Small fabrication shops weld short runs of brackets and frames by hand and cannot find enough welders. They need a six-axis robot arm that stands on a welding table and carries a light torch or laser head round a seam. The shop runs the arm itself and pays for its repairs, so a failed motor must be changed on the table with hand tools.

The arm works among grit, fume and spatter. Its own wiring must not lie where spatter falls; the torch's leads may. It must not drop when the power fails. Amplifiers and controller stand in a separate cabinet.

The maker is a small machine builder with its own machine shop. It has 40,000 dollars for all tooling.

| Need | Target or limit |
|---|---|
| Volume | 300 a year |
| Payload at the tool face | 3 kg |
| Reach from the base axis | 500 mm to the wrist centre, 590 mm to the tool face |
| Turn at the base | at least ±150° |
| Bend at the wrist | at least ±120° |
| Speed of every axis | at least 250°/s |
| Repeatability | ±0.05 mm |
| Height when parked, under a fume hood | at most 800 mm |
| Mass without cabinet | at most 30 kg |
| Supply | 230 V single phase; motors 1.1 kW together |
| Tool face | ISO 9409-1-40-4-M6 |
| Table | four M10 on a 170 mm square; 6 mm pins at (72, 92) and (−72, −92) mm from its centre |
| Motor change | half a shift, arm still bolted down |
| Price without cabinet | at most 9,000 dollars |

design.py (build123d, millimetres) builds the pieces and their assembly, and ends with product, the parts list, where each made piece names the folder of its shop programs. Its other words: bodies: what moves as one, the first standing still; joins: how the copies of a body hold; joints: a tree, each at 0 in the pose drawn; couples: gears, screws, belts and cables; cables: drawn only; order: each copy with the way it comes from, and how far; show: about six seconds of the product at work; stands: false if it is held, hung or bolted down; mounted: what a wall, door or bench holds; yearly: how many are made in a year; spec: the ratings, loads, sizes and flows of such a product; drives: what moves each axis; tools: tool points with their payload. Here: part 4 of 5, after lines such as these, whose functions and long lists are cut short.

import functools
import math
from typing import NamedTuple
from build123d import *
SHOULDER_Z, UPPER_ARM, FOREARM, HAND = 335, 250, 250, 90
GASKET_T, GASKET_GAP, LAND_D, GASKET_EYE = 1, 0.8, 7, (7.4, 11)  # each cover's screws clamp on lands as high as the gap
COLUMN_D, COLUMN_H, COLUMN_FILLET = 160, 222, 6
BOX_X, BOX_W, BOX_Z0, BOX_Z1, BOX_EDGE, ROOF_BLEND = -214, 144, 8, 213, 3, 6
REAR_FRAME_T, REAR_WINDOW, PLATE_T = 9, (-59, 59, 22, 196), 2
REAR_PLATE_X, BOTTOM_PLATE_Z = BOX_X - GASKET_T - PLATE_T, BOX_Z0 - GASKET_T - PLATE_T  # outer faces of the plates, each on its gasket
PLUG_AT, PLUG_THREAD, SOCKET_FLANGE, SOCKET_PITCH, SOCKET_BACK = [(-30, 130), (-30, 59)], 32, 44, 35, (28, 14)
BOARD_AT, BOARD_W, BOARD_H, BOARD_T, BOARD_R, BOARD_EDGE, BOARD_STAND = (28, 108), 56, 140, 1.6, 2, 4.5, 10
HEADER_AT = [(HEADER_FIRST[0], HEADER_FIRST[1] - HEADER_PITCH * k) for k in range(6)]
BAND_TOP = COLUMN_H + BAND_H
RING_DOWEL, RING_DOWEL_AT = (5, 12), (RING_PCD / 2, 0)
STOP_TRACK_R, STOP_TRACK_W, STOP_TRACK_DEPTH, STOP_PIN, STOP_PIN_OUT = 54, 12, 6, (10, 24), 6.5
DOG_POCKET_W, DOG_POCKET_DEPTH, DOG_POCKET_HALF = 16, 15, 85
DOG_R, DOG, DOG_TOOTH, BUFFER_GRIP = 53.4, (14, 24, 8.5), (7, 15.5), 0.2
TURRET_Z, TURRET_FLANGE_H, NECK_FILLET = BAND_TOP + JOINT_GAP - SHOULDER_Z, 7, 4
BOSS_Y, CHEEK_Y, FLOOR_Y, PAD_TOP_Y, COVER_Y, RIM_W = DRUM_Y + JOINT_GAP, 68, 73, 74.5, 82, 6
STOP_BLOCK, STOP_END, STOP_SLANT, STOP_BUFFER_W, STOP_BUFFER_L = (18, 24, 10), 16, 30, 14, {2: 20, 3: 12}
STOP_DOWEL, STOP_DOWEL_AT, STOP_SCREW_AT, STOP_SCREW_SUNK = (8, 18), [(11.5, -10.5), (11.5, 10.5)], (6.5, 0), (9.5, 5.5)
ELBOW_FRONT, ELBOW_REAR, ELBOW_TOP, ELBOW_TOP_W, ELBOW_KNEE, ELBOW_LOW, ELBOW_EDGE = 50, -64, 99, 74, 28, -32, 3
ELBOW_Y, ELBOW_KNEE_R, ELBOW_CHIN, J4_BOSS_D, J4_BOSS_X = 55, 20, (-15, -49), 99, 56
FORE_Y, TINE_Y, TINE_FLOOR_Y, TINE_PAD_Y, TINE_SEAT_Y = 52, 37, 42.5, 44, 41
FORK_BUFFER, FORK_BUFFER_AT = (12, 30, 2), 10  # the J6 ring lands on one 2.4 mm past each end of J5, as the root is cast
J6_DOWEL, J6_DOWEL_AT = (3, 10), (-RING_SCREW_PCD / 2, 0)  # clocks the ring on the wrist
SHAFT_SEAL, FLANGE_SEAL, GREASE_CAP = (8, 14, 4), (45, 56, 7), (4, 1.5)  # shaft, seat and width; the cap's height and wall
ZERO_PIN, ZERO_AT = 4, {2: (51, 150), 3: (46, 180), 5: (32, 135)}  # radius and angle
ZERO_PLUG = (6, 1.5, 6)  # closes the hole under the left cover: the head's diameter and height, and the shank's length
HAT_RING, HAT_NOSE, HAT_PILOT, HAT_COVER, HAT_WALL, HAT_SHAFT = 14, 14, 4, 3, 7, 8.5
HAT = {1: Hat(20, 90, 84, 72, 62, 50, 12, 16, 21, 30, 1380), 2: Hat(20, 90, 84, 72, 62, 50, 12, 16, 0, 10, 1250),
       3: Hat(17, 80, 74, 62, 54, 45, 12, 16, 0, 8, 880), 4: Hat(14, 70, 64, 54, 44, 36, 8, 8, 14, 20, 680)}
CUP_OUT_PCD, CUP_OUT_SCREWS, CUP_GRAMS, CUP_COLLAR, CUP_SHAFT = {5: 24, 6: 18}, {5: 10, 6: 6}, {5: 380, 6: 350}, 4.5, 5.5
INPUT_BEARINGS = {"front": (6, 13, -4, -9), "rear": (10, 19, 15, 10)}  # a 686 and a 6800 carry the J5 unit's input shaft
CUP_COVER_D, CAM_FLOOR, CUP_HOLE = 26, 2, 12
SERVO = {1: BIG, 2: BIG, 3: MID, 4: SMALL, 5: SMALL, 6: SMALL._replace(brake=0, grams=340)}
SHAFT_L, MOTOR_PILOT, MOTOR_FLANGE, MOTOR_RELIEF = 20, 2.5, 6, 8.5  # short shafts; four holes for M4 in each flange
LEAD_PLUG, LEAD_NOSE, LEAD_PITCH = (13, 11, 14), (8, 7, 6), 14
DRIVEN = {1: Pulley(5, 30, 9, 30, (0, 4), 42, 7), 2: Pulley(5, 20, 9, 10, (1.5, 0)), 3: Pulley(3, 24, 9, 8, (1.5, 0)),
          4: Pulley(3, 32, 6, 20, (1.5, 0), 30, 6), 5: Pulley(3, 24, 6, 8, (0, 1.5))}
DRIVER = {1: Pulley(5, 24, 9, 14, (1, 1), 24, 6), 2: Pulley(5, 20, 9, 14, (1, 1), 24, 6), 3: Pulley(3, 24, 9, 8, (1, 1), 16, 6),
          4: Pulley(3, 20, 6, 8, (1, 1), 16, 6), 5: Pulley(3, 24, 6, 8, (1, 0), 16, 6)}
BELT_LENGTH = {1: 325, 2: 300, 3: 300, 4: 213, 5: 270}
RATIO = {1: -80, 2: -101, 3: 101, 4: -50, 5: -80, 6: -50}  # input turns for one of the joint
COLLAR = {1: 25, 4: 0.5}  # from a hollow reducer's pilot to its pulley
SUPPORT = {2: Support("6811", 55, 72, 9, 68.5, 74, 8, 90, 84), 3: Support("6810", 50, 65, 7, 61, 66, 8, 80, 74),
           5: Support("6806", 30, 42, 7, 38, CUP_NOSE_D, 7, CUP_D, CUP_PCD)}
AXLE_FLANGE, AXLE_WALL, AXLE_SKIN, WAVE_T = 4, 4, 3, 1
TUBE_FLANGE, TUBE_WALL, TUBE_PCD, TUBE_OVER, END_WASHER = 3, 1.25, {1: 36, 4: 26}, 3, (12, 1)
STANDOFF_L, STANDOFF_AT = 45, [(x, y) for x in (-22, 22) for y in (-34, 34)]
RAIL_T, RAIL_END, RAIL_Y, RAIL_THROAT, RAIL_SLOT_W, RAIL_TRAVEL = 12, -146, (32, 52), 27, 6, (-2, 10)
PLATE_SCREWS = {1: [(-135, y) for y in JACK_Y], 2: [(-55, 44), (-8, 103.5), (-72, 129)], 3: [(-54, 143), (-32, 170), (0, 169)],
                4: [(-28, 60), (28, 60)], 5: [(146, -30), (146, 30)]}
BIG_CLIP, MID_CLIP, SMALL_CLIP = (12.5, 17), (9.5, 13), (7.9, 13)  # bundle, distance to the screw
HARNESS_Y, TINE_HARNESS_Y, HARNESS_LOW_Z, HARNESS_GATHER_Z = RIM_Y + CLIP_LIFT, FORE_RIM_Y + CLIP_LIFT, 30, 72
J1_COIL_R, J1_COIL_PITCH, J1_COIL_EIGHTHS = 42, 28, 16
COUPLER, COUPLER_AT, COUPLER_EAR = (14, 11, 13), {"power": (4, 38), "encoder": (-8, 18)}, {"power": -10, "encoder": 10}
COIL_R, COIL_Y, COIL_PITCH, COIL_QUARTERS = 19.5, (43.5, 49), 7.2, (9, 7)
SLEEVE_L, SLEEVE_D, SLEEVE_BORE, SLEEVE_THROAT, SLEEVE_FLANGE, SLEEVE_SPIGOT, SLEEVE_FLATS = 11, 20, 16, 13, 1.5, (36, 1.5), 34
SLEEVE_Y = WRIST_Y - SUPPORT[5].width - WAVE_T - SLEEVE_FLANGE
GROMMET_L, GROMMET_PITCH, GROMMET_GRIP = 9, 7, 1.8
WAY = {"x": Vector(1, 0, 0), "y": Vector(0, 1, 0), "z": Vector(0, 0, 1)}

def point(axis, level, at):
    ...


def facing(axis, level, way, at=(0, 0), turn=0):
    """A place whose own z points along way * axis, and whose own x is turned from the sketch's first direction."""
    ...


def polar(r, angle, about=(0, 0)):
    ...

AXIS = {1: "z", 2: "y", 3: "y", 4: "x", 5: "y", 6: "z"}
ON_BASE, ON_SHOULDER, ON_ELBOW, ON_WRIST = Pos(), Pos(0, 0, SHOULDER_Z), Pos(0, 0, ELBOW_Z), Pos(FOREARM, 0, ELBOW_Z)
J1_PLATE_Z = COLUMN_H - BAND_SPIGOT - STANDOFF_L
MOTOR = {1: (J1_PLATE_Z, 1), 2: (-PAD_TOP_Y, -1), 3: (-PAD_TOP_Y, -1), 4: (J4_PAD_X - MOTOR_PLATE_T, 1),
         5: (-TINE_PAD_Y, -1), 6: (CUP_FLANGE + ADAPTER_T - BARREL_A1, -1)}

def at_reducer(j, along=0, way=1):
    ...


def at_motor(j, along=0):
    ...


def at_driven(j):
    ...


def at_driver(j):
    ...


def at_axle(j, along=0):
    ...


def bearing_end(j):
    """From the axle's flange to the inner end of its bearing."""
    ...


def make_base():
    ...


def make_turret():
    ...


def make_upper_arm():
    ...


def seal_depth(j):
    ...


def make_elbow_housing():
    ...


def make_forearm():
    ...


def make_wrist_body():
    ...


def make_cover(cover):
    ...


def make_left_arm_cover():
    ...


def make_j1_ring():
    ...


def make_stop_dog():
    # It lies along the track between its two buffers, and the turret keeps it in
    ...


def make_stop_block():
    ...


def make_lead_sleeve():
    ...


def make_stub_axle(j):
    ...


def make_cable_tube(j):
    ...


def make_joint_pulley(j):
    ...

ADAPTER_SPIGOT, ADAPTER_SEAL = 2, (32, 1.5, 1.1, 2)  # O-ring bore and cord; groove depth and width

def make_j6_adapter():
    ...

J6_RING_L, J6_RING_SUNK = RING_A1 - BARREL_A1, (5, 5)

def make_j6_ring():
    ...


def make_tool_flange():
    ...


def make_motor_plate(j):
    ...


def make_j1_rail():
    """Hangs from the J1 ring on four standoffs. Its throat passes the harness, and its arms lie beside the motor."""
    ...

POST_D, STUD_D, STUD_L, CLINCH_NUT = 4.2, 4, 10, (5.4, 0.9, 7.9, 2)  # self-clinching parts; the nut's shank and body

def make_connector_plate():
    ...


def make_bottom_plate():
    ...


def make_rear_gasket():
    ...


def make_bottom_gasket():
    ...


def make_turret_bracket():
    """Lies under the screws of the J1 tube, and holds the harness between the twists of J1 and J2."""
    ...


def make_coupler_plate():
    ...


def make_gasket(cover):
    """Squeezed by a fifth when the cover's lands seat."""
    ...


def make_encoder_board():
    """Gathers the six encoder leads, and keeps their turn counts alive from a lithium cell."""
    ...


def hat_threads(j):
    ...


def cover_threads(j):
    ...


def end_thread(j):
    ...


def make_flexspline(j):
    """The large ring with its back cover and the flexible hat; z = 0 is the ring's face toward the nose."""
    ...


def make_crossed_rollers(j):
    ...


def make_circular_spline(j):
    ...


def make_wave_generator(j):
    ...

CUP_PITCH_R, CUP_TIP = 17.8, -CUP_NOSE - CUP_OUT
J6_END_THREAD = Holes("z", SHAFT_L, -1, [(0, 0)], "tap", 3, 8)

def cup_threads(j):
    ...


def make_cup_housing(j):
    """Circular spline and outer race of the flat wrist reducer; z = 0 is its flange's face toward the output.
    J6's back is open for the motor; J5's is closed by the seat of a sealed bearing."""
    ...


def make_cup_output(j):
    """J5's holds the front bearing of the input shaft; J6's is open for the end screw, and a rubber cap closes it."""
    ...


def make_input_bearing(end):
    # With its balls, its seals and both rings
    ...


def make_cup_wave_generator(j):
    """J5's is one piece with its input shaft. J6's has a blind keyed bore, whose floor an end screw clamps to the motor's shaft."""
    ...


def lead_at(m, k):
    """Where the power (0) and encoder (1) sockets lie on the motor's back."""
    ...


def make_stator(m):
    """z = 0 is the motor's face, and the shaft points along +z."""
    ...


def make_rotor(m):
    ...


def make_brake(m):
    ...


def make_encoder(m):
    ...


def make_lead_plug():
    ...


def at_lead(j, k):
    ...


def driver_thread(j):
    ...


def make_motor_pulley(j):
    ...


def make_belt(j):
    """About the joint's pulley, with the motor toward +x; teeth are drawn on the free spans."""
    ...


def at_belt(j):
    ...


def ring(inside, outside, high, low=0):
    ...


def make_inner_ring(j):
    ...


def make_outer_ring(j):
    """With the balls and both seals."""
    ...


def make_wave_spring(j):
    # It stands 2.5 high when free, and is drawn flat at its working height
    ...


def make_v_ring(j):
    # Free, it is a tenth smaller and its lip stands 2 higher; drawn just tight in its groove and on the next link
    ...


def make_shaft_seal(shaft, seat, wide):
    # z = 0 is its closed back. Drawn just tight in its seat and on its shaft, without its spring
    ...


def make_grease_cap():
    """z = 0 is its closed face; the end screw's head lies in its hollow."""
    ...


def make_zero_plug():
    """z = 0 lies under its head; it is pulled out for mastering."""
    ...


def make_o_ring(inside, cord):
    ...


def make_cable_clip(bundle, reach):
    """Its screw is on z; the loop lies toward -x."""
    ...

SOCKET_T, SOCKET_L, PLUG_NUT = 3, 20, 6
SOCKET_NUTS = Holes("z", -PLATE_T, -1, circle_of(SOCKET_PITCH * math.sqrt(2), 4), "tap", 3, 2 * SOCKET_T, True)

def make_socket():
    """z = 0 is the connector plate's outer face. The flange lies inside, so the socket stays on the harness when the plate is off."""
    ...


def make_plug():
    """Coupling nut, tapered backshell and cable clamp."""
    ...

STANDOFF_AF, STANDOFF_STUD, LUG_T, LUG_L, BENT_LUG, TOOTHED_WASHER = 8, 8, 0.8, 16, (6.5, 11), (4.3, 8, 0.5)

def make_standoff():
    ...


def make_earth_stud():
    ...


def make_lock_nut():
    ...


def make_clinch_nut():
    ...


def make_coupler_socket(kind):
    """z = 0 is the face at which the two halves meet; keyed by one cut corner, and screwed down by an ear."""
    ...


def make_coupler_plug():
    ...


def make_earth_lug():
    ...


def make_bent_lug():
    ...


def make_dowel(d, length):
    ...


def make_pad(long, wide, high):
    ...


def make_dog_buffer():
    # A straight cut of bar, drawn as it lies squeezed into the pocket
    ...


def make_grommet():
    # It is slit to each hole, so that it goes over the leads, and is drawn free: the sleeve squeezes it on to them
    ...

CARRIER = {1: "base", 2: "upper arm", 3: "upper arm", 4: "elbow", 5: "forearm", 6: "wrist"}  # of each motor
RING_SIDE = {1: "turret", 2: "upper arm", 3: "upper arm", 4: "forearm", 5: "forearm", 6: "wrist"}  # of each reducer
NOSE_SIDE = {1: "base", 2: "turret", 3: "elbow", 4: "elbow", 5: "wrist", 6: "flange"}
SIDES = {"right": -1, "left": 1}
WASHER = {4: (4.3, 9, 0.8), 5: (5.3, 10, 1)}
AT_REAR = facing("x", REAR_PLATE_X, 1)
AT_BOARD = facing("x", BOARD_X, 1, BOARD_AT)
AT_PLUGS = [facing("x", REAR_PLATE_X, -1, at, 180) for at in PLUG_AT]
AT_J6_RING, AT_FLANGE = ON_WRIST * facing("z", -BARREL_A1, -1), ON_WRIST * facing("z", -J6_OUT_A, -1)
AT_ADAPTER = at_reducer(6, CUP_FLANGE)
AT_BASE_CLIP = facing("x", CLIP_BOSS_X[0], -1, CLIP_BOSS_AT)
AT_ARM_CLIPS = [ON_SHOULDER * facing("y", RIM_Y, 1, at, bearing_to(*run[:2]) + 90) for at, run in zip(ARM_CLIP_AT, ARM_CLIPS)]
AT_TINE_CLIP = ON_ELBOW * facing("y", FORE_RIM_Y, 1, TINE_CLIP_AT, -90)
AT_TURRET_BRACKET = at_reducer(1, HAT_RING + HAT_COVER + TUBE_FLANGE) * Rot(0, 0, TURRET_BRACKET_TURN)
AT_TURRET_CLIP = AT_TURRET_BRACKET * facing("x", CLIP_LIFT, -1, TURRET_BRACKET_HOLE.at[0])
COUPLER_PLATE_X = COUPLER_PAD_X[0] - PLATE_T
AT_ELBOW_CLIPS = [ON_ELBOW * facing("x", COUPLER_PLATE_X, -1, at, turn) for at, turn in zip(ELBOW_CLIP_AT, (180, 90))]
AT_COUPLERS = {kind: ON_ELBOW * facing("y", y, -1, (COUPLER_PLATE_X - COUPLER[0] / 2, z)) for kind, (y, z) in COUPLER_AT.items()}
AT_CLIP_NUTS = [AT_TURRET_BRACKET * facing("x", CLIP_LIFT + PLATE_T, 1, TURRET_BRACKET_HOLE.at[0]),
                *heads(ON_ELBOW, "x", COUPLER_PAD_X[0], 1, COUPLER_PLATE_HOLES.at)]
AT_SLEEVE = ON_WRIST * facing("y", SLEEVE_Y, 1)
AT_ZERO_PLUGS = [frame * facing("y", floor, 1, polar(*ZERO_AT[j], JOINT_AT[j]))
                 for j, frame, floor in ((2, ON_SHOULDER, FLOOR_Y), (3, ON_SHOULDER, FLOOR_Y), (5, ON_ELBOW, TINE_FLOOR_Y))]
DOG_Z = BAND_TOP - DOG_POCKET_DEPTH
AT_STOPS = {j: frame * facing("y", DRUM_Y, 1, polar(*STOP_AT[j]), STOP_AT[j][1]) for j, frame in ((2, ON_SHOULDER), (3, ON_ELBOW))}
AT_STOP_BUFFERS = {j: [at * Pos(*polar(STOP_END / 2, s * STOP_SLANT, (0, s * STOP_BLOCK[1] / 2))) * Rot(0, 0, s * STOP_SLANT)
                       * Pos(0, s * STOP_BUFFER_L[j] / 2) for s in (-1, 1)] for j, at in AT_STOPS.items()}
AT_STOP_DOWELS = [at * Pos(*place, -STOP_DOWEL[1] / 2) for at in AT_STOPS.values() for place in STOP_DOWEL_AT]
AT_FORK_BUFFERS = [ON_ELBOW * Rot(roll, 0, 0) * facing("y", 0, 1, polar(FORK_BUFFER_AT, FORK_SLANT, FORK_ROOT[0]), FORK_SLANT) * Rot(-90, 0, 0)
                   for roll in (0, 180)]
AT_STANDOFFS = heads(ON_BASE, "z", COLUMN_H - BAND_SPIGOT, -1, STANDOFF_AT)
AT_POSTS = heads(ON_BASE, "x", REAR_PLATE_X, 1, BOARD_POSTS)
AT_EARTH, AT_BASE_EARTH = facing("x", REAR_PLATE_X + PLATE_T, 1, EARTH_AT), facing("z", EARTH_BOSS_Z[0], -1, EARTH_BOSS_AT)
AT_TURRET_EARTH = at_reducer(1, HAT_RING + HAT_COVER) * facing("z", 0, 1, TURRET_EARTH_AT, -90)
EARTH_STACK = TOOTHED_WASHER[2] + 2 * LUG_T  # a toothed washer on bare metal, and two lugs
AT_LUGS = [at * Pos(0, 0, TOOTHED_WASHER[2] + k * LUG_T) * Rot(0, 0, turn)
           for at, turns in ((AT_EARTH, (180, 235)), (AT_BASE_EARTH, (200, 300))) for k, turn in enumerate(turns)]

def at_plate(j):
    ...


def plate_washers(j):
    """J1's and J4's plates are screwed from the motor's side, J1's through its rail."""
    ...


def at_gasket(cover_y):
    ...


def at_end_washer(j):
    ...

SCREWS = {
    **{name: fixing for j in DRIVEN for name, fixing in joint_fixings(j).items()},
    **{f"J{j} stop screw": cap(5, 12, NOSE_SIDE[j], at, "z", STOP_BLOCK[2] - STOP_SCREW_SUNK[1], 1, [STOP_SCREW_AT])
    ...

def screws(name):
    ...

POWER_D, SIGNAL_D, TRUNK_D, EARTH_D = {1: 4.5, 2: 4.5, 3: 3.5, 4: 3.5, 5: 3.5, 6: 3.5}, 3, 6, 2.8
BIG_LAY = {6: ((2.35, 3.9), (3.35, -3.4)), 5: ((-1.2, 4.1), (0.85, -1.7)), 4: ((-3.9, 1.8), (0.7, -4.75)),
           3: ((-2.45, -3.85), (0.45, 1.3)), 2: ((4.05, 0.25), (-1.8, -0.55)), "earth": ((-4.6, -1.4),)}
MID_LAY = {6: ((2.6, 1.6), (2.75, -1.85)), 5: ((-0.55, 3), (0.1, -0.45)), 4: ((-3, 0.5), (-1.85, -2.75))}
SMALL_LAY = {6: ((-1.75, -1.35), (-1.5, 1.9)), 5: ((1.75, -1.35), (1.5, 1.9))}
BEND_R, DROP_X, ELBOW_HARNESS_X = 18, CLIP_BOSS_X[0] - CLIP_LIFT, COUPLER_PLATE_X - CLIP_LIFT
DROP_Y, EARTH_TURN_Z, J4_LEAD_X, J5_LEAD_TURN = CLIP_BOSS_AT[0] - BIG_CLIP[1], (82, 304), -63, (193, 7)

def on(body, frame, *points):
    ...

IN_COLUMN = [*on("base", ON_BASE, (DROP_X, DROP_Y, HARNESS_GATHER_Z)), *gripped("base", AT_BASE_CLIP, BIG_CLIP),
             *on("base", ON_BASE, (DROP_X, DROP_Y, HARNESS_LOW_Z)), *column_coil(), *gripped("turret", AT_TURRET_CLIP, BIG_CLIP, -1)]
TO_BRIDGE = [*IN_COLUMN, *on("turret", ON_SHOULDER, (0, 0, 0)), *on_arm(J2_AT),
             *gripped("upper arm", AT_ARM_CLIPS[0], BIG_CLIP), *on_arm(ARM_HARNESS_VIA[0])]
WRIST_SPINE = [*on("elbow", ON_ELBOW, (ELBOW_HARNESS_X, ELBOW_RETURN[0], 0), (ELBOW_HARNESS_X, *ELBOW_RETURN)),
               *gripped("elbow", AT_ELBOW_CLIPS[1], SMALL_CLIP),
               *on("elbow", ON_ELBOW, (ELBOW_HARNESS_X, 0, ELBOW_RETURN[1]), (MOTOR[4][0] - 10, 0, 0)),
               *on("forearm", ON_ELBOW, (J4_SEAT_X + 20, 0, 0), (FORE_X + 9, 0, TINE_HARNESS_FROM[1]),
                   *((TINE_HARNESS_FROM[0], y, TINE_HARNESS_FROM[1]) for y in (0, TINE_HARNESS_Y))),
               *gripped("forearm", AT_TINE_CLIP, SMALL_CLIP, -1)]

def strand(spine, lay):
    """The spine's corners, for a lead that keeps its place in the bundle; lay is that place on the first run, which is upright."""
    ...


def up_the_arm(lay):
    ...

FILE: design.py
def cable(d, finish, corners):
    """Rounds a run of corners into points with their directions; the base has room for wide sweeps."""
    points = [Vector(p) for _, p in corners]
    ways = [(b - a).normalized() for a, b in zip(points, points[1:])]
    turns = [0, *(math.tan(math.radians(a.get_angle(b)) / 2) for a, b in zip(ways, ways[1:])), 0]
    room = [((b - a).length - 1) / max(s + t, 1e-6) for a, b, s, t in zip(points, points[1:], turns, turns[1:])]
    through = [(corners[0][0], points[0], ways[0])]
    for k in range(1, len(points) - 1):
        reach = turns[k] * min(J1_COIL_R if corners[k][0] == "base" else max(BEND_R, 3.3 * d), room[k - 1], room[k])
        if reach > 0.5:
            through.append((corners[k][0], points[k] - ways[k - 1] * reach, ways[k - 1]))
        through.append((corners[k][0], points[k] + ways[k] * reach, ways[k]))
    through.append((corners[-1][0], points[-1], ways[-1]))
    return {"d": d, "finish": finish,
            "through": [[body, [round(v, 2) for v in p], [round(v, 3) for v in way]] for body, p, way in through]}


def socket_pin(which, k):
    return point("x", REAR_PLATE_X + SOCKET_BACK[1], polar(7.5, 60 * k, PLUG_AT[which]) if k else PLUG_AT[which])


def header(at):
    return (AT_BOARD * Pos(*at, BOARD_T + 6)).position


def coil(k):
    """A J6 lead, from the tine's clip to its plug."""
    x = (0.5 - k) * GROMMET_PITCH
    turns = [polar(COIL_R * math.sqrt(2), 90 * n - 45) for n in range(COIL_QUARTERS[k] - 1)] + [(x, -math.copysign(COIL_R, x))]
    spiral = [(u, COIL_Y[1] + (len(turns) - 1 - n) * COIL_PITCH / 4, v) for n, (u, v) in enumerate(turns)]
    plug_y = lead_at(SERVO[6], k)[1] + LEAD_PLUG[1] / 2
    return [*on("forearm", ON_WRIST, *spiral, (x, COIL_Y[0], 0)), *on("wrist", ON_WRIST, (x, SLEEVE_Y + SLEEVE_L, 0), (x, plug_y, 0))]


def lead(j, k):
    """The power (0) or encoder (1) lead of a motor, from the back of the base to its plug; the wrist's part at their couplers."""
    start, plug, body = header(HEADER_AT[6 - j]) if k else socket_pin(0, j), at_lead(j, k), CARRIER[j]
    back = (plug * Pos(0, 0, -LEAD_PLUG[2])).position
    run = on("base", ON_BASE, tuple(start), (DROP_X - 14 + 4 * j, start.Y, start.Z))
    if j > 1:
        run += up_the_arm(BIG_LAY[j][k])[:len(TO_BRIDGE)]
    if j > 3:
        run += up_the_arm(MID_LAY[j][k])[len(TO_BRIDGE):]
    runs, last = [run], run[-1][1]
    if j == 1:
        run += on(body, plug, *((0, LEAD_PLUG[1] / 2 + out, -LEAD_PLUG[2] / 2) for out in (24, 0)))
    elif j < 4:
        run += on(body, ON_BASE, (back.X, HARNESS_Y, back.Z), tuple(back))
    elif j == 4:
        under = back.Z - LEAD_PLUG[1] / 2
        run += on(body, ON_BASE, (last.X, last.Y, last.Z + 7), (J4_LEAD_X, back.Y, under - 11), (J4_LEAD_X, back.Y, under))
    else:
        (y, z), rest = [*COUPLER_AT.values()][k], strand(WRIST_SPINE, SMALL_LAY[j][k])
        first, last_on_tine = rest[0][1], rest[-1][1] - ON_ELBOW.position
        run += on("elbow", ON_ELBOW, (last.X, last.Y, z), (last.X, y + COUPLER[2], z))
        runs.append([*on("elbow", ON_ELBOW, (first.X, y - COUPLER[2], z), (first.X, first.Y, z)), *rest[1:]])
        if j == 5:
            x, y, z = J5_LEAD_TURN[0] - 3.5 * k, last_on_tine.Y, J5_LEAD_TURN[1] - 3.5 * k
            runs[1] += on(body, ON_ELBOW, (x, y, last_on_tine.Z), (x, y, z)) + on(body, ON_BASE, (back.X, y, back.Z), tuple(back))
        else:
            runs[1] += on("forearm", ON_ELBOW, tuple(last_on_tine + Vector(8, 0, 0))) + coil(k)
    return [cable(SIGNAL_D if k else POWER_D[j], "green plastic" if k else "orange plastic", corners) for corners in runs]


def base_link(d, finish, a, b, x):
    return cable(d, finish, [("base", p) for p in (a, Vector(x, a.Y, a.Z), Vector(x, b.Y, b.Z), b)])

def earth_wires():
    """1.5 mm2: from the power socket to the stud, on to the base casting, and on with the harness across J1 to the turret."""
    pin, strap = socket_pin(0, 0), up_the_arm(BIG_LAY["earth"][0])[:len(IN_COLUMN)]
    tails = [on("base", at, (LUG_L, 0, 2), (LUG_L + 13, 0, 2)) for at in AT_LUGS]
    (_, fed), (_, upper), (_, lower), (_, onward) = (tail[1] for tail in tails)
    (over, inside), low = EARTH_TURN_Z, strap[0][1]
    high, top = strap[-1][1], (AT_TURRET_EARTH * Pos(BENT_LUG[0], 0, BENT_LUG[1])).position
    runs = [on("base", ON_BASE, tuple(pin), tuple(pin + Vector(18, 0, 0)), tuple(fed + Vector(26, 0, -8))) + tails[0][::-1],
            tails[1] + on("base", ON_BASE, (lower.X - 4, lower.Y - 4, upper.Z - 16)) + tails[2][::-1],
            tails[3] + on("base", ON_BASE, (onward.X, onward.Y, over), (low.X, low.Y, over)) + strap[1:]
            + on("turret", ON_BASE, (high.X, high.Y, inside), (top.X, top.Y, inside), tuple(top))]
    return [cable(EARTH_D, "#9acd32 plastic", run) for run in runs]


# ================================================================ assembly

if __name__ == "__main__":
    assembly = Compound(children=[
        make_base(),  # Base-1
        Pos(0, 0, COLUMN_H) * make_j1_ring(),  # J1 ring-1
        ON_SHOULDER * make_turret(),  # Turret-1
        ON_SHOULDER * make_upper_arm(),  # Upper arm-1
        ON_ELBOW * make_elbow_housing(),  # Elbow housing-1
        ON_ELBOW * make_forearm(),  # Forearm-1
        ON_WRIST * make_wrist_body(),  # Wrist body-1
        AT_ADAPTER * make_j6_adapter(),  # J6 motor adapter-1
        AT_J6_RING * make_j6_ring(),  # J6 housing ring-1
        AT_FLANGE * make_tool_flange(),  # Tool flange-1
        ON_SHOULDER * facing("y", -COVER_Y, -1) * make_cover("arm"),  # Right arm cover-1
        ON_SHOULDER * facing("y", COVER_Y, 1) * make_left_arm_cover(),  # Left arm cover-1
        *[ON_ELBOW * facing("y", s * FORE_Y, s) * make_cover("forearm") for s in SIDES.values()],  # Forearm cover
        ON_ELBOW * facing("x", ELBOW_REAR - GASKET_GAP, -1, turn=180) * make_cover("elbow"),  # Elbow cover-1
        *[ON_SHOULDER * at_gasket(s * COVER_Y) * make_gasket("arm") for s in SIDES.values()],  # Arm gasket
        *[ON_ELBOW * at_gasket(s * FORE_Y) * make_gasket("forearm") for s in SIDES.values()],  # Forearm gasket
        ON_ELBOW * facing("x", ELBOW_REAR - (GASKET_GAP + GASKET_T) / 2, 1) * make_gasket("elbow"),  # Elbow gasket-1
        AT_REAR * make_connector_plate(),  # Connector plate-1
        Pos(0, 0, BOTTOM_PLATE_Z) * make_bottom_plate(),  # Bottom plate-1
        AT_REAR * Pos(0, 0, PLATE_T) * make_rear_gasket(),  # Connector gasket-1
        Pos(0, 0, BOX_Z0 - GASKET_T) * make_bottom_gasket(),  # Bottom gasket-1
        *[at * make_zero_plug() for at in AT_ZERO_PLUGS],  # Zero plug
        AT_PLUGS[0] * make_socket(),  # Power socket-1
        AT_PLUGS[1] * make_socket(),  # Signal socket-1
        AT_PLUGS[0] * make_plug(),  # Power plug-1
        AT_PLUGS[1] * make_plug(),  # Signal plug-1
        AT_BOARD * make_encoder_board(),  # Encoder battery board-1
        *[at * ring(3, POST_D, BOARD_STAND) for at in AT_POSTS],  # Board standoff
        AT_EARTH * Pos(0, 0, -PLATE_T) * make_earth_stud(),  # Earth stud-1
        *[at * ring(*TOOTHED_WASHER) for at in (AT_EARTH, AT_BASE_EARTH)],  # Toothed washer
        *[at * make_earth_lug() for at in AT_LUGS],  # Earth lug
        AT_EARTH * Pos(0, 0, EARTH_STACK) * make_lock_nut(),  # Earth nut-1
        AT_TURRET_EARTH * make_bent_lug(),  # Turret earth lug-1
        *[at * make_standoff() for at in AT_STANDOFFS],  # J1 standoff
        Pos(0, 0, J1_PLATE_Z - RAIL_T) * make_j1_rail(),  # J1 motor rail-1
        AT_TURRET_BRACKET * make_turret_bracket(),  # Turret bracket-1
        ON_ELBOW * facing("x", COUPLER_PLATE_X, 1) * make_coupler_plate(),  # Coupler plate-1
        *[at * make_clinch_nut() for at in AT_CLIP_NUTS],  # Clip nut
        AT_COUPLERS["power"] * make_coupler_socket("power"),  # Wrist coupler socket-1
        AT_COUPLERS["power"] * make_coupler_plug(),  # Wrist coupler plug-1
        AT_COUPLERS["encoder"] * make_coupler_socket("encoder"),  # Encoder coupler socket-1
        AT_COUPLERS["encoder"] * make_coupler_plug(),  # Encoder coupler plug-1
        *[at * make_cable_clip(*BIG_CLIP) for at in (AT_BASE_CLIP, AT_TURRET_CLIP, AT_ARM_CLIPS[0])],  # Harness clip
        *[at * make_cable_clip(*MID_CLIP) for at in (AT_ARM_CLIPS[1], AT_ELBOW_CLIPS[0])],  # Elbow lead clip
        *[at * make_cable_clip(*SMALL_CLIP) for at in (AT_ELBOW_CLIPS[1], AT_TINE_CLIP)],  # Wrist lead clip
        AT_SLEEVE * make_lead_sleeve(),  # Lead sleeve-1
        AT_SLEEVE * Pos(0, 0, SLEEVE_L - GROMMET_L) * make_grommet(),  # Lead grommet-1
        Pos(*RING_DOWEL_AT, COLUMN_H - RING_DOWEL[1] / 2) * make_dowel(*RING_DOWEL),  # Ring dowel-1
        AT_J6_RING * Pos(*J6_DOWEL_AT, -J6_DOWEL[1] / 2) * make_dowel(*J6_DOWEL),  # J6 ring dowel-1
        Pos(STOP_TRACK_R, 0, SHOULDER_Z + TURRET_Z - STOP_PIN_OUT) * make_dowel(*STOP_PIN),  # J1 stop pin-1
        Pos(-DOG_R, 0, DOG_Z) * make_stop_dog(),  # Stop dog-1
        *[Pos(0, 0, DOG_Z + DOG[2] / 2) * Rot(roll, 0, 0) * make_dog_buffer() for roll in (0, 180)],  # Dog buffer
        *[at * make_stop_block() for at in AT_STOPS.values()],  # Stop block
        *[at * make_dowel(*STOP_DOWEL) for at in AT_STOP_DOWELS],  # Stop dowel
        *[at * make_pad(STOP_BUFFER_W, STOP_BUFFER_L[2], STOP_BLOCK[2]) for at in AT_STOP_BUFFERS[2]],  # J2 stop buffer
        *[at * make_pad(STOP_BUFFER_W, STOP_BUFFER_L[3], STOP_BLOCK[2]) for at in AT_STOP_BUFFERS[3]],  # Stop buffer
        *[at * make_pad(*FORK_BUFFER) for at in AT_FORK_BUFFERS],  # Fork buffer
        Pos(0, 0, BAND_TOP - seal_depth(1)) * make_v_ring(1),  # J1 lip seal-1
        ON_ELBOW * facing("x", J4_BOSS_X - seal_depth(4), 1) * make_v_ring(4),  # J4 lip seal-1
        AT_ADAPTER * Pos(0, 0, ADAPTER_SEAL[2] / 2) * make_o_ring(*ADAPTER_SEAL[:2]),  # J6 adapter O-ring-1
        AT_ADAPTER * facing("z", SHAFT_SEAL[2] - ADAPTER_SPIGOT, -1) * make_shaft_seal(*SHAFT_SEAL),  # J6 shaft seal-1
        at_reducer(6, CUP_TIP) * make_grease_cap(),  # J6 sealing cap-1
        AT_J6_RING * Pos(0, 0, J6_RING_L - FLANGE_SEAL[2]) * make_shaft_seal(*FLANGE_SEAL),  # Flange seal-1
        at_reducer(1) * make_flexspline(1),  # J1 flexspline-1
        at_reducer(1) * make_crossed_rollers(1),  # J1 crossed-roller bearing-1
        at_reducer(1) * make_circular_spline(1),  # J1 circular spline-1
        at_reducer(1) * make_wave_generator(1),  # J1 wave generator-1
        at_motor(1) * make_stator(SERVO[1]),  # J1 motor stator-1
        at_motor(1) * make_rotor(SERVO[1]),  # J1 motor rotor-1
        at_motor(1) * make_brake(SERVO[1]),  # J1 brake-1
        at_motor(1) * make_encoder(SERVO[1]),  # J1 encoder-1
        at_plate(1) * make_motor_plate(1),  # J1 motor plate-1
        at_driver(1) * make_motor_pulley(1),  # J1 motor pulley-1
        at_driven(1) * make_joint_pulley(1),  # J1 reducer pulley-1
        at_belt(1) * make_belt(1),  # J1 belt-1
        *[at * ring(*WASHER[5]) for at in plate_washers(1)],  # J1 tension washer
        at_reducer(1, HAT_RING + HAT_COVER) * make_cable_tube(1),  # J1 cable tube-1
        at_reducer(2) * make_flexspline(2),  # J2 flexspline-1
        at_reducer(2) * make_crossed_rollers(2),  # J2 crossed-roller bearing-1
        at_reducer(2) * make_circular_spline(2),  # J2 circular spline-1
        at_reducer(2) * make_wave_generator(2),  # J2 wave generator-1
        at_motor(2) * make_stator(SERVO[2]),  # J2 motor stator-1
        at_motor(2) * make_rotor(SERVO[2]),  # J2 motor rotor-1
        at_motor(2) * make_brake(SERVO[2]),  # J2 brake-1
        at_motor(2) * make_encoder(SERVO[2]),  # J2 encoder-1
        at_plate(2) * make_motor_plate(2),  # J2 motor plate-1
        at_driver(2) * make_motor_pulley(2),  # J2 motor pulley-1
        at_driven(2) * make_joint_pulley(2),  # J2 reducer pulley-1
        at_belt(2) * make_belt(2),  # J2 belt-1
        *[at * ring(*WASHER[4]) for at in plate_washers(2)],  # J2 tension washer
        at_end_washer(2) * ring(4.3, *END_WASHER),  # J2 pulley washer-1
        at_axle(2) * make_stub_axle(2),  # J2 stub axle-1
        at_axle(2, bearing_end(2)) * make_inner_ring(2),  # J2 bearing inner ring-1
        at_axle(2, bearing_end(2)) * make_outer_ring(2),  # J2 bearing outer ring-1
        at_axle(2, bearing_end(2) - WAVE_T) * make_wave_spring(2),  # J2 wave washer-1
        at_reducer(3) * make_flexspline(3),  # J3 flexspline-1
        at_reducer(3) * make_crossed_rollers(3),  # J3 crossed-roller bearing-1
        at_reducer(3) * make_circular_spline(3),  # J3 circular spline-1
        at_reducer(3) * make_wave_generator(3),  # J3 wave generator-1
        at_motor(3) * make_stator(SERVO[3]),  # J3 motor stator-1
        at_motor(3) * make_rotor(SERVO[3]),  # J3 motor rotor-1
        at_motor(3) * make_brake(SERVO[3]),  # J3 brake-1
        at_motor(3) * make_encoder(SERVO[3]),  # J3 encoder-1
        at_plate(3) * make_motor_plate(3),  # J3 motor plate-1
        at_driver(3) * make_motor_pulley(3),  # J3 motor pulley-1
        at_driven(3) * make_joint_pulley(3),  # J3 reducer pulley-1
        at_belt(3) * make_belt(3),  # J3 belt-1
        *[at * ring(*WASHER[4]) for at in plate_washers(3)],  # J3 tension washer
        at_end_washer(3) * ring(4.3, *END_WASHER),  # J3 pulley washer-1
        at_axle(3) * make_stub_axle(3),  # J3 stub axle-1
        at_axle(3, bearing_end(3)) * make_inner_ring(3),  # J3 bearing inner ring-1
        at_axle(3, bearing_end(3)) * make_outer_ring(3),  # J3 bearing outer ring-1
        at_axle(3, bearing_end(3) - WAVE_T) * make_wave_spring(3),  # J3 wave washer-1
        at_reducer(4) * make_flexspline(4),  # J4 flexspline-1
        at_reducer(4) * make_crossed_rollers(4),  # J4 crossed-roller bearing-1
        at_reducer(4) * make_circular_spline(4),  # J4 circular spline-1
        at_reducer(4) * make_wave_generator(4),  # J4 wave generator-1
        at_motor(4) * make_stator(SERVO[4]),  # J4 motor stator-1
        at_motor(4) * make_rotor(SERVO[4]),  # J4 motor rotor-1
        at_motor(4) * make_brake(SERVO[4]),  # J4 brake-1
        at_motor(4) * make_encoder(SERVO[4]),  # J4 encoder-1
        at_plate(4) * make_motor_plate(4),  # J4 motor plate-1
        at_driver(4) * make_motor_pulley(4),  # J4 motor pulley-1
        at_driven(4) * make_joint_pulley(4),  # J4 reducer pulley-1
        at_belt(4) * make_belt(4),  # J4 belt-1
        *[at * ring(*WASHER[4]) for at in plate_washers(4)],  # J4 tension washer
        at_reducer(4, HAT_RING + HAT_COVER) * make_cable_tube(4),  # J4 cable tube-1
        at_reducer(5) * make_cup_housing(5),  # J5 circular spline-1
        at_reducer(5) * make_cup_output(5),  # J5 flexspline-1
        at_reducer(5) * make_cup_wave_generator(5),  # J5 wave generator-1
        at_reducer(5) * make_input_bearing("front"),  # J5 front input bearing-1
        at_reducer(5) * make_input_bearing("rear"),  # J5 rear input bearing-1
        at_motor(5) * make_stator(SERVO[5]),  # J5 motor stator-1
        at_motor(5) * make_rotor(SERVO[5]),  # J5 motor rotor-1
        at_motor(5) * make_brake(SERVO[5]),  # J5 brake-1
        at_motor(5) * make_encoder(SERVO[5]),  # J5 encoder-1
        at_plate(5) * make_motor_plate(5),  # J5 motor plate-1
        at_driver(5) * make_motor_pulley(5),  # J5 motor pulley-1
        at_driven(5) * make_joint_pulley(5),  # J5 reducer pulley-1
        at_belt(5) * make_belt(5),  # J5 belt-1
        *[at * ring(*WASHER[4]) for at in plate_washers(5)],  # J5 tension washer
        at_end_washer(5) * ring(4.3, *END_WASHER),  # J5 pulley washer-1
        at_axle(5) * make_stub_axle(5),  # J5 stub axle-1
        at_axle(5, bearing_end(5)) * make_inner_ring(5),  # J5 bearing inner ring-1
        at_axle(5, bearing_end(5)) * make_outer_ring(5),  # J5 bearing outer ring-1
        at_axle(5, bearing_end(5) - WAVE_T) * make_wave_spring(5),  # J5 wave washer-1
        at_reducer(6) * make_cup_housing(6),  # J6 circular spline-1
        at_reducer(6) * make_cup_output(6),  # J6 flexspline-1
        at_reducer(6) * make_cup_wave_generator(6),  # J6 wave generator-1
        at_motor(6) * make_stator(SERVO[6]),  # J6 motor stator-1
        at_motor(6) * make_rotor(SERVO[6]),  # J6 motor rotor-1
        at_motor(6) * make_encoder(SERVO[6]),  # J6 encoder-1
        *[at_lead(j, 0) * make_lead_plug() for j in SERVO],  # Motor power plug
        *[at_lead(j, 1) * make_lead_plug() for j in SERVO],  # Encoder plug
        *screws("J1 motor screw"),  # J1 motor screw
        *screws("J1 tension screw"),  # J1 tension screw
        *screws("J1 motor set screw"),  # J1 motor set screw
        *screws("J1 reducer screw"),  # J1 reducer screw
        *screws("J1 tube screw"),  # J1 tube screw
        *screws("J1 pulley set screw"),  # J1 pulley set screw
        *screws("J1 nose screw"),  # J1 nose screw
        *screws("J2 motor screw"),  # J2 motor screw
        *screws("J2 tension screw"),  # J2 tension screw
        *screws("J2 motor set screw"),  # J2 motor set screw
        *screws("J2 reducer screw"),  # J2 reducer screw
        *screws("J2 axle screw"),  # J2 axle screw
        *screws("J2 pulley screw"),  # J2 pulley screw
        *screws("J2 nose screw"),  # J2 nose screw
        *screws("J3 motor screw"),  # J3 motor screw
        *screws("J3 tension screw"),  # J3 tension screw
        *screws("J3 motor set screw"),  # J3 motor set screw
        *screws("J3 reducer screw"),  # J3 reducer screw
        *screws("J3 axle screw"),  # J3 axle screw
        *screws("J3 pulley screw"),  # J3 pulley screw
        *screws("J3 nose screw"),  # J3 nose screw
        *screws("J4 motor screw"),  # J4 motor screw
        *screws("J4 tension screw"),  # J4 tension screw
        *screws("J4 motor set screw"),  # J4 motor set screw
        *screws("J4 reducer screw"),  # J4 reducer screw
        *screws("J4 tube screw"),  # J4 tube screw
        *screws("J4 pulley set screw"),  # J4 pulley set screw
        *screws("J4 nose screw"),  # J4 nose screw
        *screws("J5 motor screw"),  # J5 motor screw
        *screws("J5 tension screw"),  # J5 tension screw
        *screws("J5 motor set screw"),  # J5 motor set screw
        *screws("J5 reducer screw"),  # J5 reducer screw
        *screws("J5 axle screw"),  # J5 axle screw
        *screws("J5 pulley screw"),  # J5 pulley screw
        *screws("J5 output screw"),  # J5 output screw
        *screws("J2 stop screw"),  # J2 stop screw
        *screws("J3 stop screw"),  # J3 stop screw
        *screws("J1 ring screw"),  # J1 ring screw
        *screws("J1 rail screw"),  # J1 rail screw
        *screws("J1 jack screw"),  # J1 jack screw
        *screws("J6 motor screw"),  # J6 motor screw
        *screws("J6 end screw"),  # J6 end screw
        *screws("J6 reducer screw"),  # J6 reducer screw
        *screws("J6 ring screw"),  # J6 ring screw
        *screws("Flange screw"),  # Flange screw
        *screws("Arm cover screw right"),  # Arm cover screw right
        *screws("Arm cover screw left"),  # Arm cover screw left
        *screws("Forearm cover screw right"),  # Forearm cover screw right
        *screws("Forearm cover screw left"),  # Forearm cover screw left
        *screws("Elbow cover screw"),  # Elbow cover screw
        *screws("Connector plate screw"),  # Connector plate screw
        *screws("Bottom plate screw"),  # Bottom plate screw
        *screws("Socket screw"),  # Socket screw
        *screws("Board screw"),  # Board screw
        *screws("Base earth screw"),  # Base earth screw
        *screws("Turret earth screw"),  # Turret earth screw
        *screws("Coupler plate screw"),  # Coupler plate screw
        *screws("Coupler screw"),  # Coupler screw
        *screws("Base clip screw"),  # Base clip screw
        *screws("Turret clip screw"),  # Turret clip screw
        *screws("Arm clip screw"),  # Arm clip screw
        *screws("Elbow clip screw"),  # Elbow clip screw
        *screws("Forearm clip screw"),  # Forearm clip screw
    ])


# ================================================================ product

WHITE, BLACK, STEEL = "#e9e9e6 paint", "black paint", "steel"


def made(name, material, finish):
    return {name: {"folder": name.lower().replace(" ", "_"), "material": material, "finish": finish}}


def bought(name, what, material, finish, grams, threads=()):
    return {name: {"bought": what, "material": material, "finish": finish,
                   "grams": round(grams, 1), **({"threads": list(threads)} if threads else {})}}


def thread(male, d, pitch, a, b):
    return {"male": male, "d": d, "pitch": pitch, "from": [0, 0, a], "to": [0, 0, b]}


def one(*names):
    return [f"{name}-1" for name in names]


def all_of(name, count=None):
    return [f"{name}-{k + 1}" for k in range(count or len(SCREWS[name].places))]


def reducer_copies(j):
    bearings = ["crossed-roller bearing"] if j in HAT else [f"{end} input bearing" for end in INPUT_BEARINGS if j == 5]
    return one(*(f"J{j} {part}" for part in ("flexspline", "circular spline", "wave generator", *bearings)))


def motor_copies(j):
    return one(*(f"J{j} {part}" for part in ("motor stator", "motor rotor", "encoder", "brake")[:4 if SERVO[j].brake else 3]))


def plug_copies(j):
    return [f"Motor power plug-{j}", f"Encoder plug-{j}"]


def washer_copies(j):
    return all_of(f"J{j} tension washer", len(PLATE_SCREWS[j]))


MOTOR_TORQUE, BRAKE_TORQUE = {400: 1.27, 150: 0.48, 50: 0.16}, {400: 1.3, 150: 0.48, 50: 0.32}  # N m


def joint_pieces(j):
    m, n, out = SERVO[j], f"J{j}", {}
    brake = f"brake {BRAKE_TORQUE[m.watts]} N m 24 V, " if m.brake else ""
    motor = (f"AC servo motor {m.watts} W 200 V, {MOTOR_TORQUE[m.watts]} N m, {m.frame} mm frame, "
             f"short keyed shaft {m.shaft_d} x {SHAFT_L} with tapped end, {brake}17-bit absolute encoder, thermal protector ({n})")
    out |= bought(f"{n} motor stator", motor, "aluminium", BLACK, m.grams * (0.53 if m.brake else 0.72))
    out |= bought(f"{n} motor rotor", motor, STEEL, STEEL, m.grams * 0.2, J6_END_THREAD.threads() if j == 6 else ())
    out |= bought(f"{n} encoder", motor, "plastic", "dark red plastic", m.grams * (0.05 if m.brake else 0.08))
    if m.brake:
        out |= bought(f"{n} brake", motor, STEEL, "dark grey paint", m.grams * 0.22)
    if j in HAT:
        h = HAT[j]
        unit = (f"strain wave reducer size {h.size}, {abs(RATIO[j]) // 10 * 10}:1, high torque, "
                f"{'hollow shaft' if h.bore else 'input shaft'}, crossed-roller output bearing")
        out |= bought(f"{n} flexspline", unit, STEEL, STEEL, h.grams * 0.35, cover_threads(j).threads() if h.bore else ())
        out |= bought(f"{n} circular spline", unit, STEEL, "blackened steel",
                      h.grams * (0.45 if h.bore else 0.5), hat_threads(j).threads())
        out |= bought(f"{n} wave generator", unit, STEEL, STEEL,
                      h.grams * (0.18 if h.bore else 0.13), () if h.bore else end_thread(j).threads())
        out |= bought(f"{n} crossed-roller bearing", unit, STEEL, "chrome", h.grams * 0.02)
    else:
        feed = "sealed, input shaft on two ball bearings" if j == 5 else "keyed bore for the motor's shaft"
        unit = f"strain wave reducer size 14, {-RATIO[j]}:1, flat cup unit, {feed}, crossed-roller output bearing"
        housing, cup, cam = (CUP_GRAMS[j] * share for share in ((0.63, 0.15, 0.2) if j == 5 else (0.65, 0.17, 0.18)))
        out |= bought(f"{n} circular spline", unit, STEEL, "blackened steel", housing)
        out |= bought(f"{n} flexspline", unit, STEEL, STEEL, cup, cup_threads(j).threads())
        out |= bought(f"{n} wave generator", unit, STEEL, STEEL, cam, end_thread(j).threads() if j == 5 else ())
        for end in INPUT_BEARINGS if j == 5 else ():
            out |= bought(f"{n} {end} input bearing", unit, STEEL, STEEL, CUP_GRAMS[j] * 0.01)
    if j in DRIVEN:
        p = DRIVER[j]
        flanges = "two flanges" if all(p.flanges) else "one flange"
        out |= made(f"{n} motor plate", "mild steel S235", "zinc steel")
        out |= made(f"{n} reducer pulley", "aluminium 6061-T6", "anodised aluminium")
        out |= bought(f"{n} motor pulley", f"timing pulley HTD {p.pitch}M, {p.teeth} teeth, {flanges}, {p.bore} mm keyed bore",
                      "aluminium", "aluminium", p.tip_d ** 2 * p.belt / 330, driver_thread(j).threads())
        out |= bought(f"{n} belt", f"toothed belt HTD {BELT_LENGTH[j]}-{p.pitch}M-{p.belt}, {p.pitch} mm pitch",
                      "rubber", "black rubber", BELT_LENGTH[j] * p.belt * p.pitch / 1300)
        out |= {f"{n} tension washer": {"bought": f"ISO7089 M{5 if j == 1 else 4}"}}
    if j in COLLAR:
        out |= made(f"{n} cable tube", "acetal (POM)", "white plastic")
    if j in SUPPORT:
        s = SUPPORT[j]
        unit = f"sealed ball bearing {s.bearing}-2RS, {s.bore} x {s.outside} x {s.width}"
        grams = (s.outside ** 2 - s.bore ** 2) * s.width / 235
        out |= made(f"{n} stub axle", "steel C45", "blackened steel")
        out |= bought(f"{n} bearing inner ring", unit, STEEL, STEEL, grams * 0.35)
        out |= bought(f"{n} bearing outer ring", unit, STEEL, STEEL, grams * 0.65)
        out |= bought(f"{n} wave washer", f"bearing preload wave washer {s.outside} mm, 2.5 free height",
                      "spring steel", "blackened steel", s.outside / 25)
        out |= bought(f"{n} pulley washer", "large washer ISO 7093 M4", STEEL, "zinc steel", 0.8)
    return out


PIECES = {}
# The foundry delivers the six links solution-treated and aged (T6): their stop lugs and threads count on it.
for name in ("Base", "Turret", "Upper arm", "Elbow housing", "Forearm", "Wrist body",
             "Right arm cover", "Left arm cover", "Forearm cover", "Elbow cover"):
    PIECES |= made(name, "aluminium A356", WHITE)
for name in ("Arm gasket", "Forearm gasket", "Elbow gasket", "Connector gasket", "Bottom gasket"):
    PIECES |= made(name, "rubber NBR", "light grey rubber")
PIECES |= made("J1 ring", "aluminium 6061-T6", "polished aluminium") | made("J6 housing ring", "aluminium 6061-T6", WHITE)
PIECES |= made("J6 motor adapter", "aluminium 6061-T6", "aluminium") | made("Tool flange", "aluminium 7075-T6", "nickel")
PIECES |= made("Connector plate", "steel DC01", WHITE) | made("Bottom plate", "steel DC01", "zinc steel")
for name in ("Turret bracket", "Coupler plate"):
    PIECES |= made(name, "steel DC01", "zinc steel")
PIECES |= made("Stop dog", "steel C45", "blackened steel") | made("Stop block", "mild steel S235", WHITE)
PIECES |= made("Lead sleeve", "aluminium 6061-T6", "aluminium") | made("J1 motor rail", "aluminium 6061-T6", "aluminium")
PIECES |= made("Encoder battery board", "FR4", "green plastic")

for name, poles in (("Power", "32 poles, 10 A 250 V"), ("Signal", "19 poles, 3 A, shielded")):
    PIECES |= bought(f"{name} socket", f"circular socket, rear-mounted flange with nuts, keyed, {poles}", "zinc",
                     "chrome", 70, [thread(True, PLUG_THREAD, 1.5, PLUG_NUT, SOCKET_L), *SOCKET_NUTS.threads()])
    PIECES |= bought(f"{name} plug", f"circular cable plug with backshell, keyed, {poles}",
                     "aluminium", "chrome", 170, [thread(False, PLUG_THREAD, 1.5, PLUG_NUT, SOCKET_L)])
PIECES |= bought("Motor power plug", "keyed motor plug with cable clamp, 6 poles, 10 A 250 V", "plastic", "black plastic", 4)
PIECES |= bought("Encoder plug", "keyed encoder plug with cable clamp, 7 poles", "plastic", "grey plastic", 4)
PIECES |= bought("J1 standoff", f"hexagon standoff M5 x {STANDOFF_L}, male and female", STEEL, "zinc steel", 19,
                 [thread(True, 5, 0.8, 0, -STANDOFF_STUD), thread(False, 5, 0.8, STANDOFF_L, STANDOFF_L - 12)])
for name, clip, grams in (("Harness clip", BIG_CLIP, 6), ("Elbow lead clip", MID_CLIP, 5), ("Wrist lead clip", SMALL_CLIP, 4)):
    PIECES |= bought(name, f"cushioned P-clip {clip[0]} mm", STEEL, "zinc steel", grams)
PIECES |= bought("Lead grommet", f"slit sealing insert for an M25 cable gland, holes {POWER_D[6]} and {SIGNAL_D}, NBR",
                 "rubber NBR", "black rubber", 2)
STOP_BUFFER_NAMES = {2: "J2 stop buffer", 3: "Stop buffer"}
for j, name in STOP_BUFFER_NAMES.items():
    PIECES |= bought(name, f"polyurethane buffer {STOP_BUFFER_W} x {STOP_BUFFER_L[j]} x {STOP_BLOCK[2]}, 75 Shore D",
                     "TPU", "dark grey plastic", STOP_BUFFER_L[j] / 6)
PIECES |= bought("Dog buffer", f"polyurethane bar {DOG_POCKET_W + 2 * BUFFER_GRIP} x {DOG[2]}, 95 Shore A, cut to length",
                 "TPU", "dark grey plastic", 12)
PIECES |= bought("Fork buffer", "self-adhesive polyurethane pad {} x {} x {}, 90 Shore A".format(*FORK_BUFFER), "TPU", "light grey plastic", 0.9)
for name, (d, length) in (("Ring dowel", RING_DOWEL), ("J6 ring dowel", J6_DOWEL), ("J1 stop pin", STOP_PIN), ("Stop dowel", STOP_DOWEL)):
    PIECES |= bought(name, f"hardened dowel pin ISO 8734 {d} m6 x {length}", STEEL, STEEL, d * d * length / 162)
PIECES |= bought("J1 lip seal", "V-ring seal V-140L, NBR", "rubber NBR", "black rubber", 18)
PIECES |= bought("J4 lip seal", "V-ring seal V-75A, NBR", "rubber NBR", "black rubber", 10)
for name, sizes, grams in (("Flange seal", FLANGE_SEAL, 9), ("J6 shaft seal", SHAFT_SEAL, 1)):
    PIECES |= bought(name, "rotary shaft lip seal {} x {} x {}, NBR".format(*sizes), "rubber NBR", "black rubber", grams)
PIECES |= bought("J6 sealing cap", f"sealing end cap {CUP_HOLE} x {GREASE_CAP[0]}, NBR on steel", "rubber NBR", "black rubber", 0.7)
PIECES |= bought("Zero plug", f"rubber plug for a {ZERO_PIN} mm hole, {ZERO_PLUG[0]} mm head", "rubber NBR", "black rubber", 0.2)
PIECES |= bought("Earth lug", "ring terminal M4, 1.5 mm2", "copper", "tin", 1)
PIECES |= bought("Turret earth lug", "ring terminal M3, bent 90 degrees, 1.5 mm2", "copper", "tin", 1)
PIECES |= bought("Toothed washer", "toothed lock washer DIN 6798 A M4", "spring steel", "zinc steel", 0.2)
PIECES |= {"J6 adapter O-ring": {"bought": "ORING 32x1.5"}, "Board standoff": {"bought": f"STANDOFF M3x{BOARD_STAND}"}}
PIECES |= {"Earth stud": {"bought": f"STUD M4x{STUD_L}"}, "Earth nut": {"bought": "ISO10511 M4"}, "Clip nut": {"bought": "CLINCH M4"}}
for half in ("socket", "plug"):
    PIECES |= bought(f"Wrist coupler {half}", f"crimp {half} for motor leads, keyed and latching, 12 poles, 3 A 250 V",
                     "plastic", "white plastic", 3)
    PIECES |= bought(f"Encoder coupler {half}", f"shielded crimp {half}, keyed and latching, 14 poles, 1 A 30 V", "plastic", "grey plastic", 4)
for j in SERVO:
    PIECES |= joint_pieces(j)
for name, f in SCREWS.items():
    PIECES[name] = {"bought": f"{f.standard} M{f.d:g}x{f.length:g}", "finish": STEEL if "cover" in name else "blackened steel"}

# The belts run round, and each stands with the link that houses it; the stop dog stands with the base, in which it slides
COUPLERS = [one(f"{name} coupler socket", f"{name} coupler plug") for name in ("Wrist", "Encoder")]
CLIP_NUTS, STOP_DOWELS = all_of("Clip nut", len(AT_CLIP_NUTS)), all_of("Stop dowel", 4)
STOPS = {j: (f"Stop block-{k + 1}", all_of(STOP_BUFFER_NAMES[j], 2), STOP_DOWELS[2 * k:2 * k + 2]) for k, j in enumerate(AT_STOPS)}
BODIES = {
    "base": [*one("Base", "J1 ring", "J1 lip seal", "Connector plate", "Bottom plate", "Power socket", "Signal socket"),
             *one("Power plug", "Signal plug", "Encoder battery board", "J1 motor rail", "Harness clip", "Ring dowel", "Stop dog"),
             *one("Earth stud", "Earth nut", "Connector gasket", "Bottom gasket"), *all_of("Board standoff", 4), *all_of("J1 standoff", 4),
             *all_of("Earth lug", 4), *all_of("Toothed washer", 2), *all_of("Dog buffer", 2)],
    "turret": [*one("Turret", "J1 stop pin", "Turret bracket", "Turret earth lug"), "Harness clip-2", CLIP_NUTS[0]],
    "upper arm": [*one("Upper arm", "Right arm cover", "Left arm cover", "Elbow lead clip"), *all_of("Arm gasket", 2), "Harness clip-3",
                  *all_of("Zero plug", 2)],
    "elbow": [*one("Elbow housing", "Elbow cover", "Elbow gasket", "J4 lip seal", "Coupler plate", "Wrist lead clip"),
              "Elbow lead clip-2", *COUPLERS[0], *COUPLERS[1], *CLIP_NUTS[1:]],
    "forearm": [*one("Forearm", "J5 rear input bearing"), "Wrist lead clip-2",
                *all_of("Forearm cover", 2), *all_of("Forearm gasket", 2), *all_of("Fork buffer", 2), "Zero plug-3"],
    "wrist": one("Wrist body", "J6 motor adapter", "J6 adapter O-ring", "J6 shaft seal", "J6 housing ring", "J6 ring dowel",
                 "Flange seal", "J5 front input bearing", "Lead sleeve", "Lead grommet"),
    "flange": one("Tool flange", "J6 sealing cap")}
for j, (block, buffers, dowels) in STOPS.items():
    BODIES[NOSE_SIDE[j]] += [block, *buffers, *dowels]
for j in SERVO:
    n = f"J{j}"
    BODIES[CARRIER[j]] += [c for c in motor_copies(j) if "rotor" not in c] + plug_copies(j)
    BODIES[RING_SIDE[j]] += one(f"{n} flexspline", f"{n} crossed-roller bearing") if j in HAT else one(f"{n} circular spline")
    BODIES[NOSE_SIDE[j]] += one(f"{n} circular spline" if j in HAT else f"{n} flexspline")
    BODIES[f"{n} rotor"] = one(f"{n} motor rotor", f"{n} motor pulley" if j in DRIVEN else f"{n} wave generator")
    if j in DRIVEN:
        BODIES[CARRIER[j]] += one(f"{n} motor plate", f"{n} belt") + washer_copies(j)
        BODIES[f"{n} input"] = one(f"{n} wave generator", f"{n} reducer pulley")
    if j in COLLAR:
        BODIES[RING_SIDE[j]] += one(f"{n} cable tube")
    if j in SUPPORT:
        BODIES[RING_SIDE[j]] += one(f"{n} stub axle", f"{n} bearing inner ring")
        BODIES[NOSE_SIDE[j]] += one(f"{n} bearing outer ring", f"{n} wave washer")
        BODIES[f"{n} input"] += one(f"{n} pulley washer")
for name, f in SCREWS.items():
    BODIES[f.body] += all_of(name)

CHAIN = ["base", "turret", "upper arm", "elbow", "forearm", "wrist", "flange"]
# Ranges count from the pose as drawn. J1, J2, J3 and J5 end just before their buffers, which act before the links meet.
# J5 is drawn 90 degrees down: it swings 135 degrees each way from straight. J4 and J6 are limited by the controller alone.
# With J2 far forward, wrist and forearm can reach the base: the controller has to keep them off it.
RANGE = {1: [-170, 170], 2: [-65, 110], 3: [-93, 51], 4: [-90, 90], 5: [-225, 45], 6: [-360, 360]}
# The reducers' rated and peak torques in N m, which the motors exceed; degrees a second at 5000 rpm of the motor.
# Stretched out level with 3 kg, J2 holds its rated torque, and has the rest of its peak for speeding up.
RATING = {1: (44, 96, 300), 2: (52, 107, 300), 3: (31, 70, 300), 4: (7, 23, 375), 5: (5.4, 19, 375), 6: (3.7, 12, 600)}


def hinge(name, on, moves, j, place, **more):
    return {"name": name, "type": "hinge", "on": on, "moves": moves, "at": list(place.position), "axis": list(WAY[AXIS[j]]), **more}


JOINTS, COUPLES = [], []
for j in SERVO:
    n, fast = f"J{j}", f"J{j} input" if j in DRIVEN else f"J{j} rotor"
    JOINTS += [hinge(n, CHAIN[j - 1], CHAIN[j], j, at_reducer(j), range=RANGE[j]),
               hinge(f"{n} rotor", CARRIER[j], f"{n} rotor", j, at_motor(j))]
    COUPLES.append({"follows": fast, "drive": n, "ratio": RATIO[j],
                    "between": one(f"{n} wave generator", f"{n} circular spline" if j in (2, 3) else f"{n} flexspline"), "unit": True})
    if j in DRIVEN:
        JOINTS.append(hinge(fast, CARRIER[j], fast, j, at_reducer(j)))
        COUPLES.append({"follows": f"{n} rotor", "drive": fast,
                        "between": one(f"{n} motor pulley", f"{n} reducer pulley"), "belt": f"{n} belt-1"})

JOINS = [[*one("J1 stop pin", "Turret"), "press"], [*one("Ring dowel", "Base"), "press"], [*one("J6 ring dowel", "Wrist body"), "press"]]
JOINS += [[*one(seal, seat), "press"]
          for seal, seat in (("J6 shaft seal", "J6 motor adapter"), ("J6 sealing cap", "J6 flexspline"), ("Flange seal", "J6 housing ring"))]
JOINS += [[c, "J1 ring-1", "press"] for c in all_of("Dog buffer", 2)]
for (block, buffers, dowels), link in zip(STOPS.values(), one("Turret", "Elbow housing")):
    JOINS += [[c, block, "glue"] for c in buffers] + [[c, link, "press"] for c in dowels]
JOINS += [[c, "Forearm-1", "glue"] for c in all_of("Fork buffer", 2)]
JOINS += [[*one("Lead grommet", "Lead sleeve"), "press"]]
JOINS += [[c, link, "press"] for c, link in zip(all_of("Zero plug", 3), one("Upper arm", "Upper arm", "Forearm"))]
JOINS += [[c, "Connector plate-1", "press"] for c in all_of("Board standoff", 4) + one("Earth stud")]
JOINS += [[c, sheet, "press"] for c, sheet in zip(CLIP_NUTS, one("Turret bracket", *["Coupler plate"] * 4))]
JOINS += [[plug, socket, "press"] for socket, plug in COUPLERS]
JOINS += [[c, f"J{j} {'brake' if SERVO[j].brake else 'motor stator'}-1", "press"] for j in SERVO for c in plug_copies(j)]
JOINS += [[*one(f"J{j} bearing inner ring", f"J{j} stub axle"), "press"] for j in SUPPORT]

UP, DOWN, FRONT, BACK, LEFT, RIGHT = [0, 0, 1], [0, 0, -1], [1, 0, 0], [-1, 0, 0], [0, 1, 0], [0, -1, 0]


def put(copies, way=None, travel=40):
    return {"put": copies, **({"from": list(way), "travel": travel} if way else {})}


def way_of(place):
    return [round(v, 4) for v in Plane(place).z_dir]


def fasten(name, travel=None):
    """Drives a set of screws along their own axes."""
    ways = [way_of(place) for place in SCREWS[name].places]
    return [put([c for c, w in zip(all_of(name), ways) if w == way], way, travel or SCREWS[name].length + 6)
            for k, way in enumerate(ways) if way not in ways[:k]]


def group(name, *steps):
    return {"group": name, "steps": list(steps)}


def motor_group(j):
    """Motor, plate, pulley and plugs are put together on the bench."""
    front = WAY[AXIS[j]] * MOTOR[j][1]
    return group(f"J{j} drive", put(motor_copies(j)), put(one(f"J{j} motor plate"), front), *fasten(f"J{j} motor screw", 130),
                 put(one(f"J{j} motor pulley"), front), *fasten(f"J{j} motor set screw"), put(plug_copies(j), -front))


def fit_motor(j, way, travel, path=None):
    """The belt goes on while the drive is loose. J4's lies behind its plate: it is hung on the reducer first,
    and the motor's pulley is hooked into it at short centres."""
    drive = {"put": [f"@J{j} drive"], "path": path} if path else put([f"@J{j} drive"], way, travel)
    belt = {"put": one(f"J{j} belt"), "in_place": "wound"}  # a closed belt, looped over the pulleys
    jacks = fasten("J1 jack screw") if j == 1 else []
    return [*((belt, drive) if j == 4 else (drive, belt)), *jacks, put(washer_copies(j), way, 10), *fasten(f"J{j} tension screw")]


def hollow_reducer(j, back, *more):
    return group(f"J{j} reducer", put(reducer_copies(j)), put(one(f"J{j} cable tube"), back, 90), *more, *fasten(f"J{j} tube screw"))


def reducer_in_fork(j):
    return [put(reducer_copies(j), RIGHT, 60), *fasten(f"J{j} reducer screw"), *fasten("J5 output screw" if j == 5 else f"J{j} nose screw")]


def axle_in_fork(j):
    """The stub axle follows the reducer from the other side, so that the fork is not strained."""
    n = f"J{j}"
    return [put(one(f"{n} wave washer"), LEFT, 50),
            group(f"{n} axle", put(one(f"{n} stub axle")),
                  put(one(f"{n} bearing inner ring", f"{n} bearing outer ring"), RIGHT, 20)),
            put([f"@{n} axle"], LEFT, 50), *fasten(f"{n} axle screw"),
            put(one(f"{n} reducer pulley"), RIGHT, 25), put(one(f"{n} pulley washer"), RIGHT, 10), *fasten(f"{n} pulley screw")]


def stop(j):
    block, buffers, dowels = STOPS[j]
    return [put(dowels, LEFT, 20), put([block], LEFT, 20), *fasten(f"J{j} stop screw"), put(buffers, LEFT, 20)]


def earth_stack(k, way):
    return [put([c], way, 15) for c in (f"Toothed washer-{k}", f"Earth lug-{2 * k - 1}", f"Earth lug-{2 * k}")]


# Every screw is set with thread lock. The leads are threaded with bare crimp contacts, which then click into their housings;
# the J6 drive goes in without its leads, and stops 10 mm short while their plugs are fitted through the bore of the J5 bearing.
J6_DRIVE = [*motor_copies(6), *reducer_copies(6), *all_of("J6 motor screw"), *all_of("J6 end screw"), *all_of("J6 reducer screw"),
            *one("J6 motor adapter", "J6 adapter O-ring", "J6 shaft seal", "J6 sealing cap", "J6 housing ring", "Flange seal")]
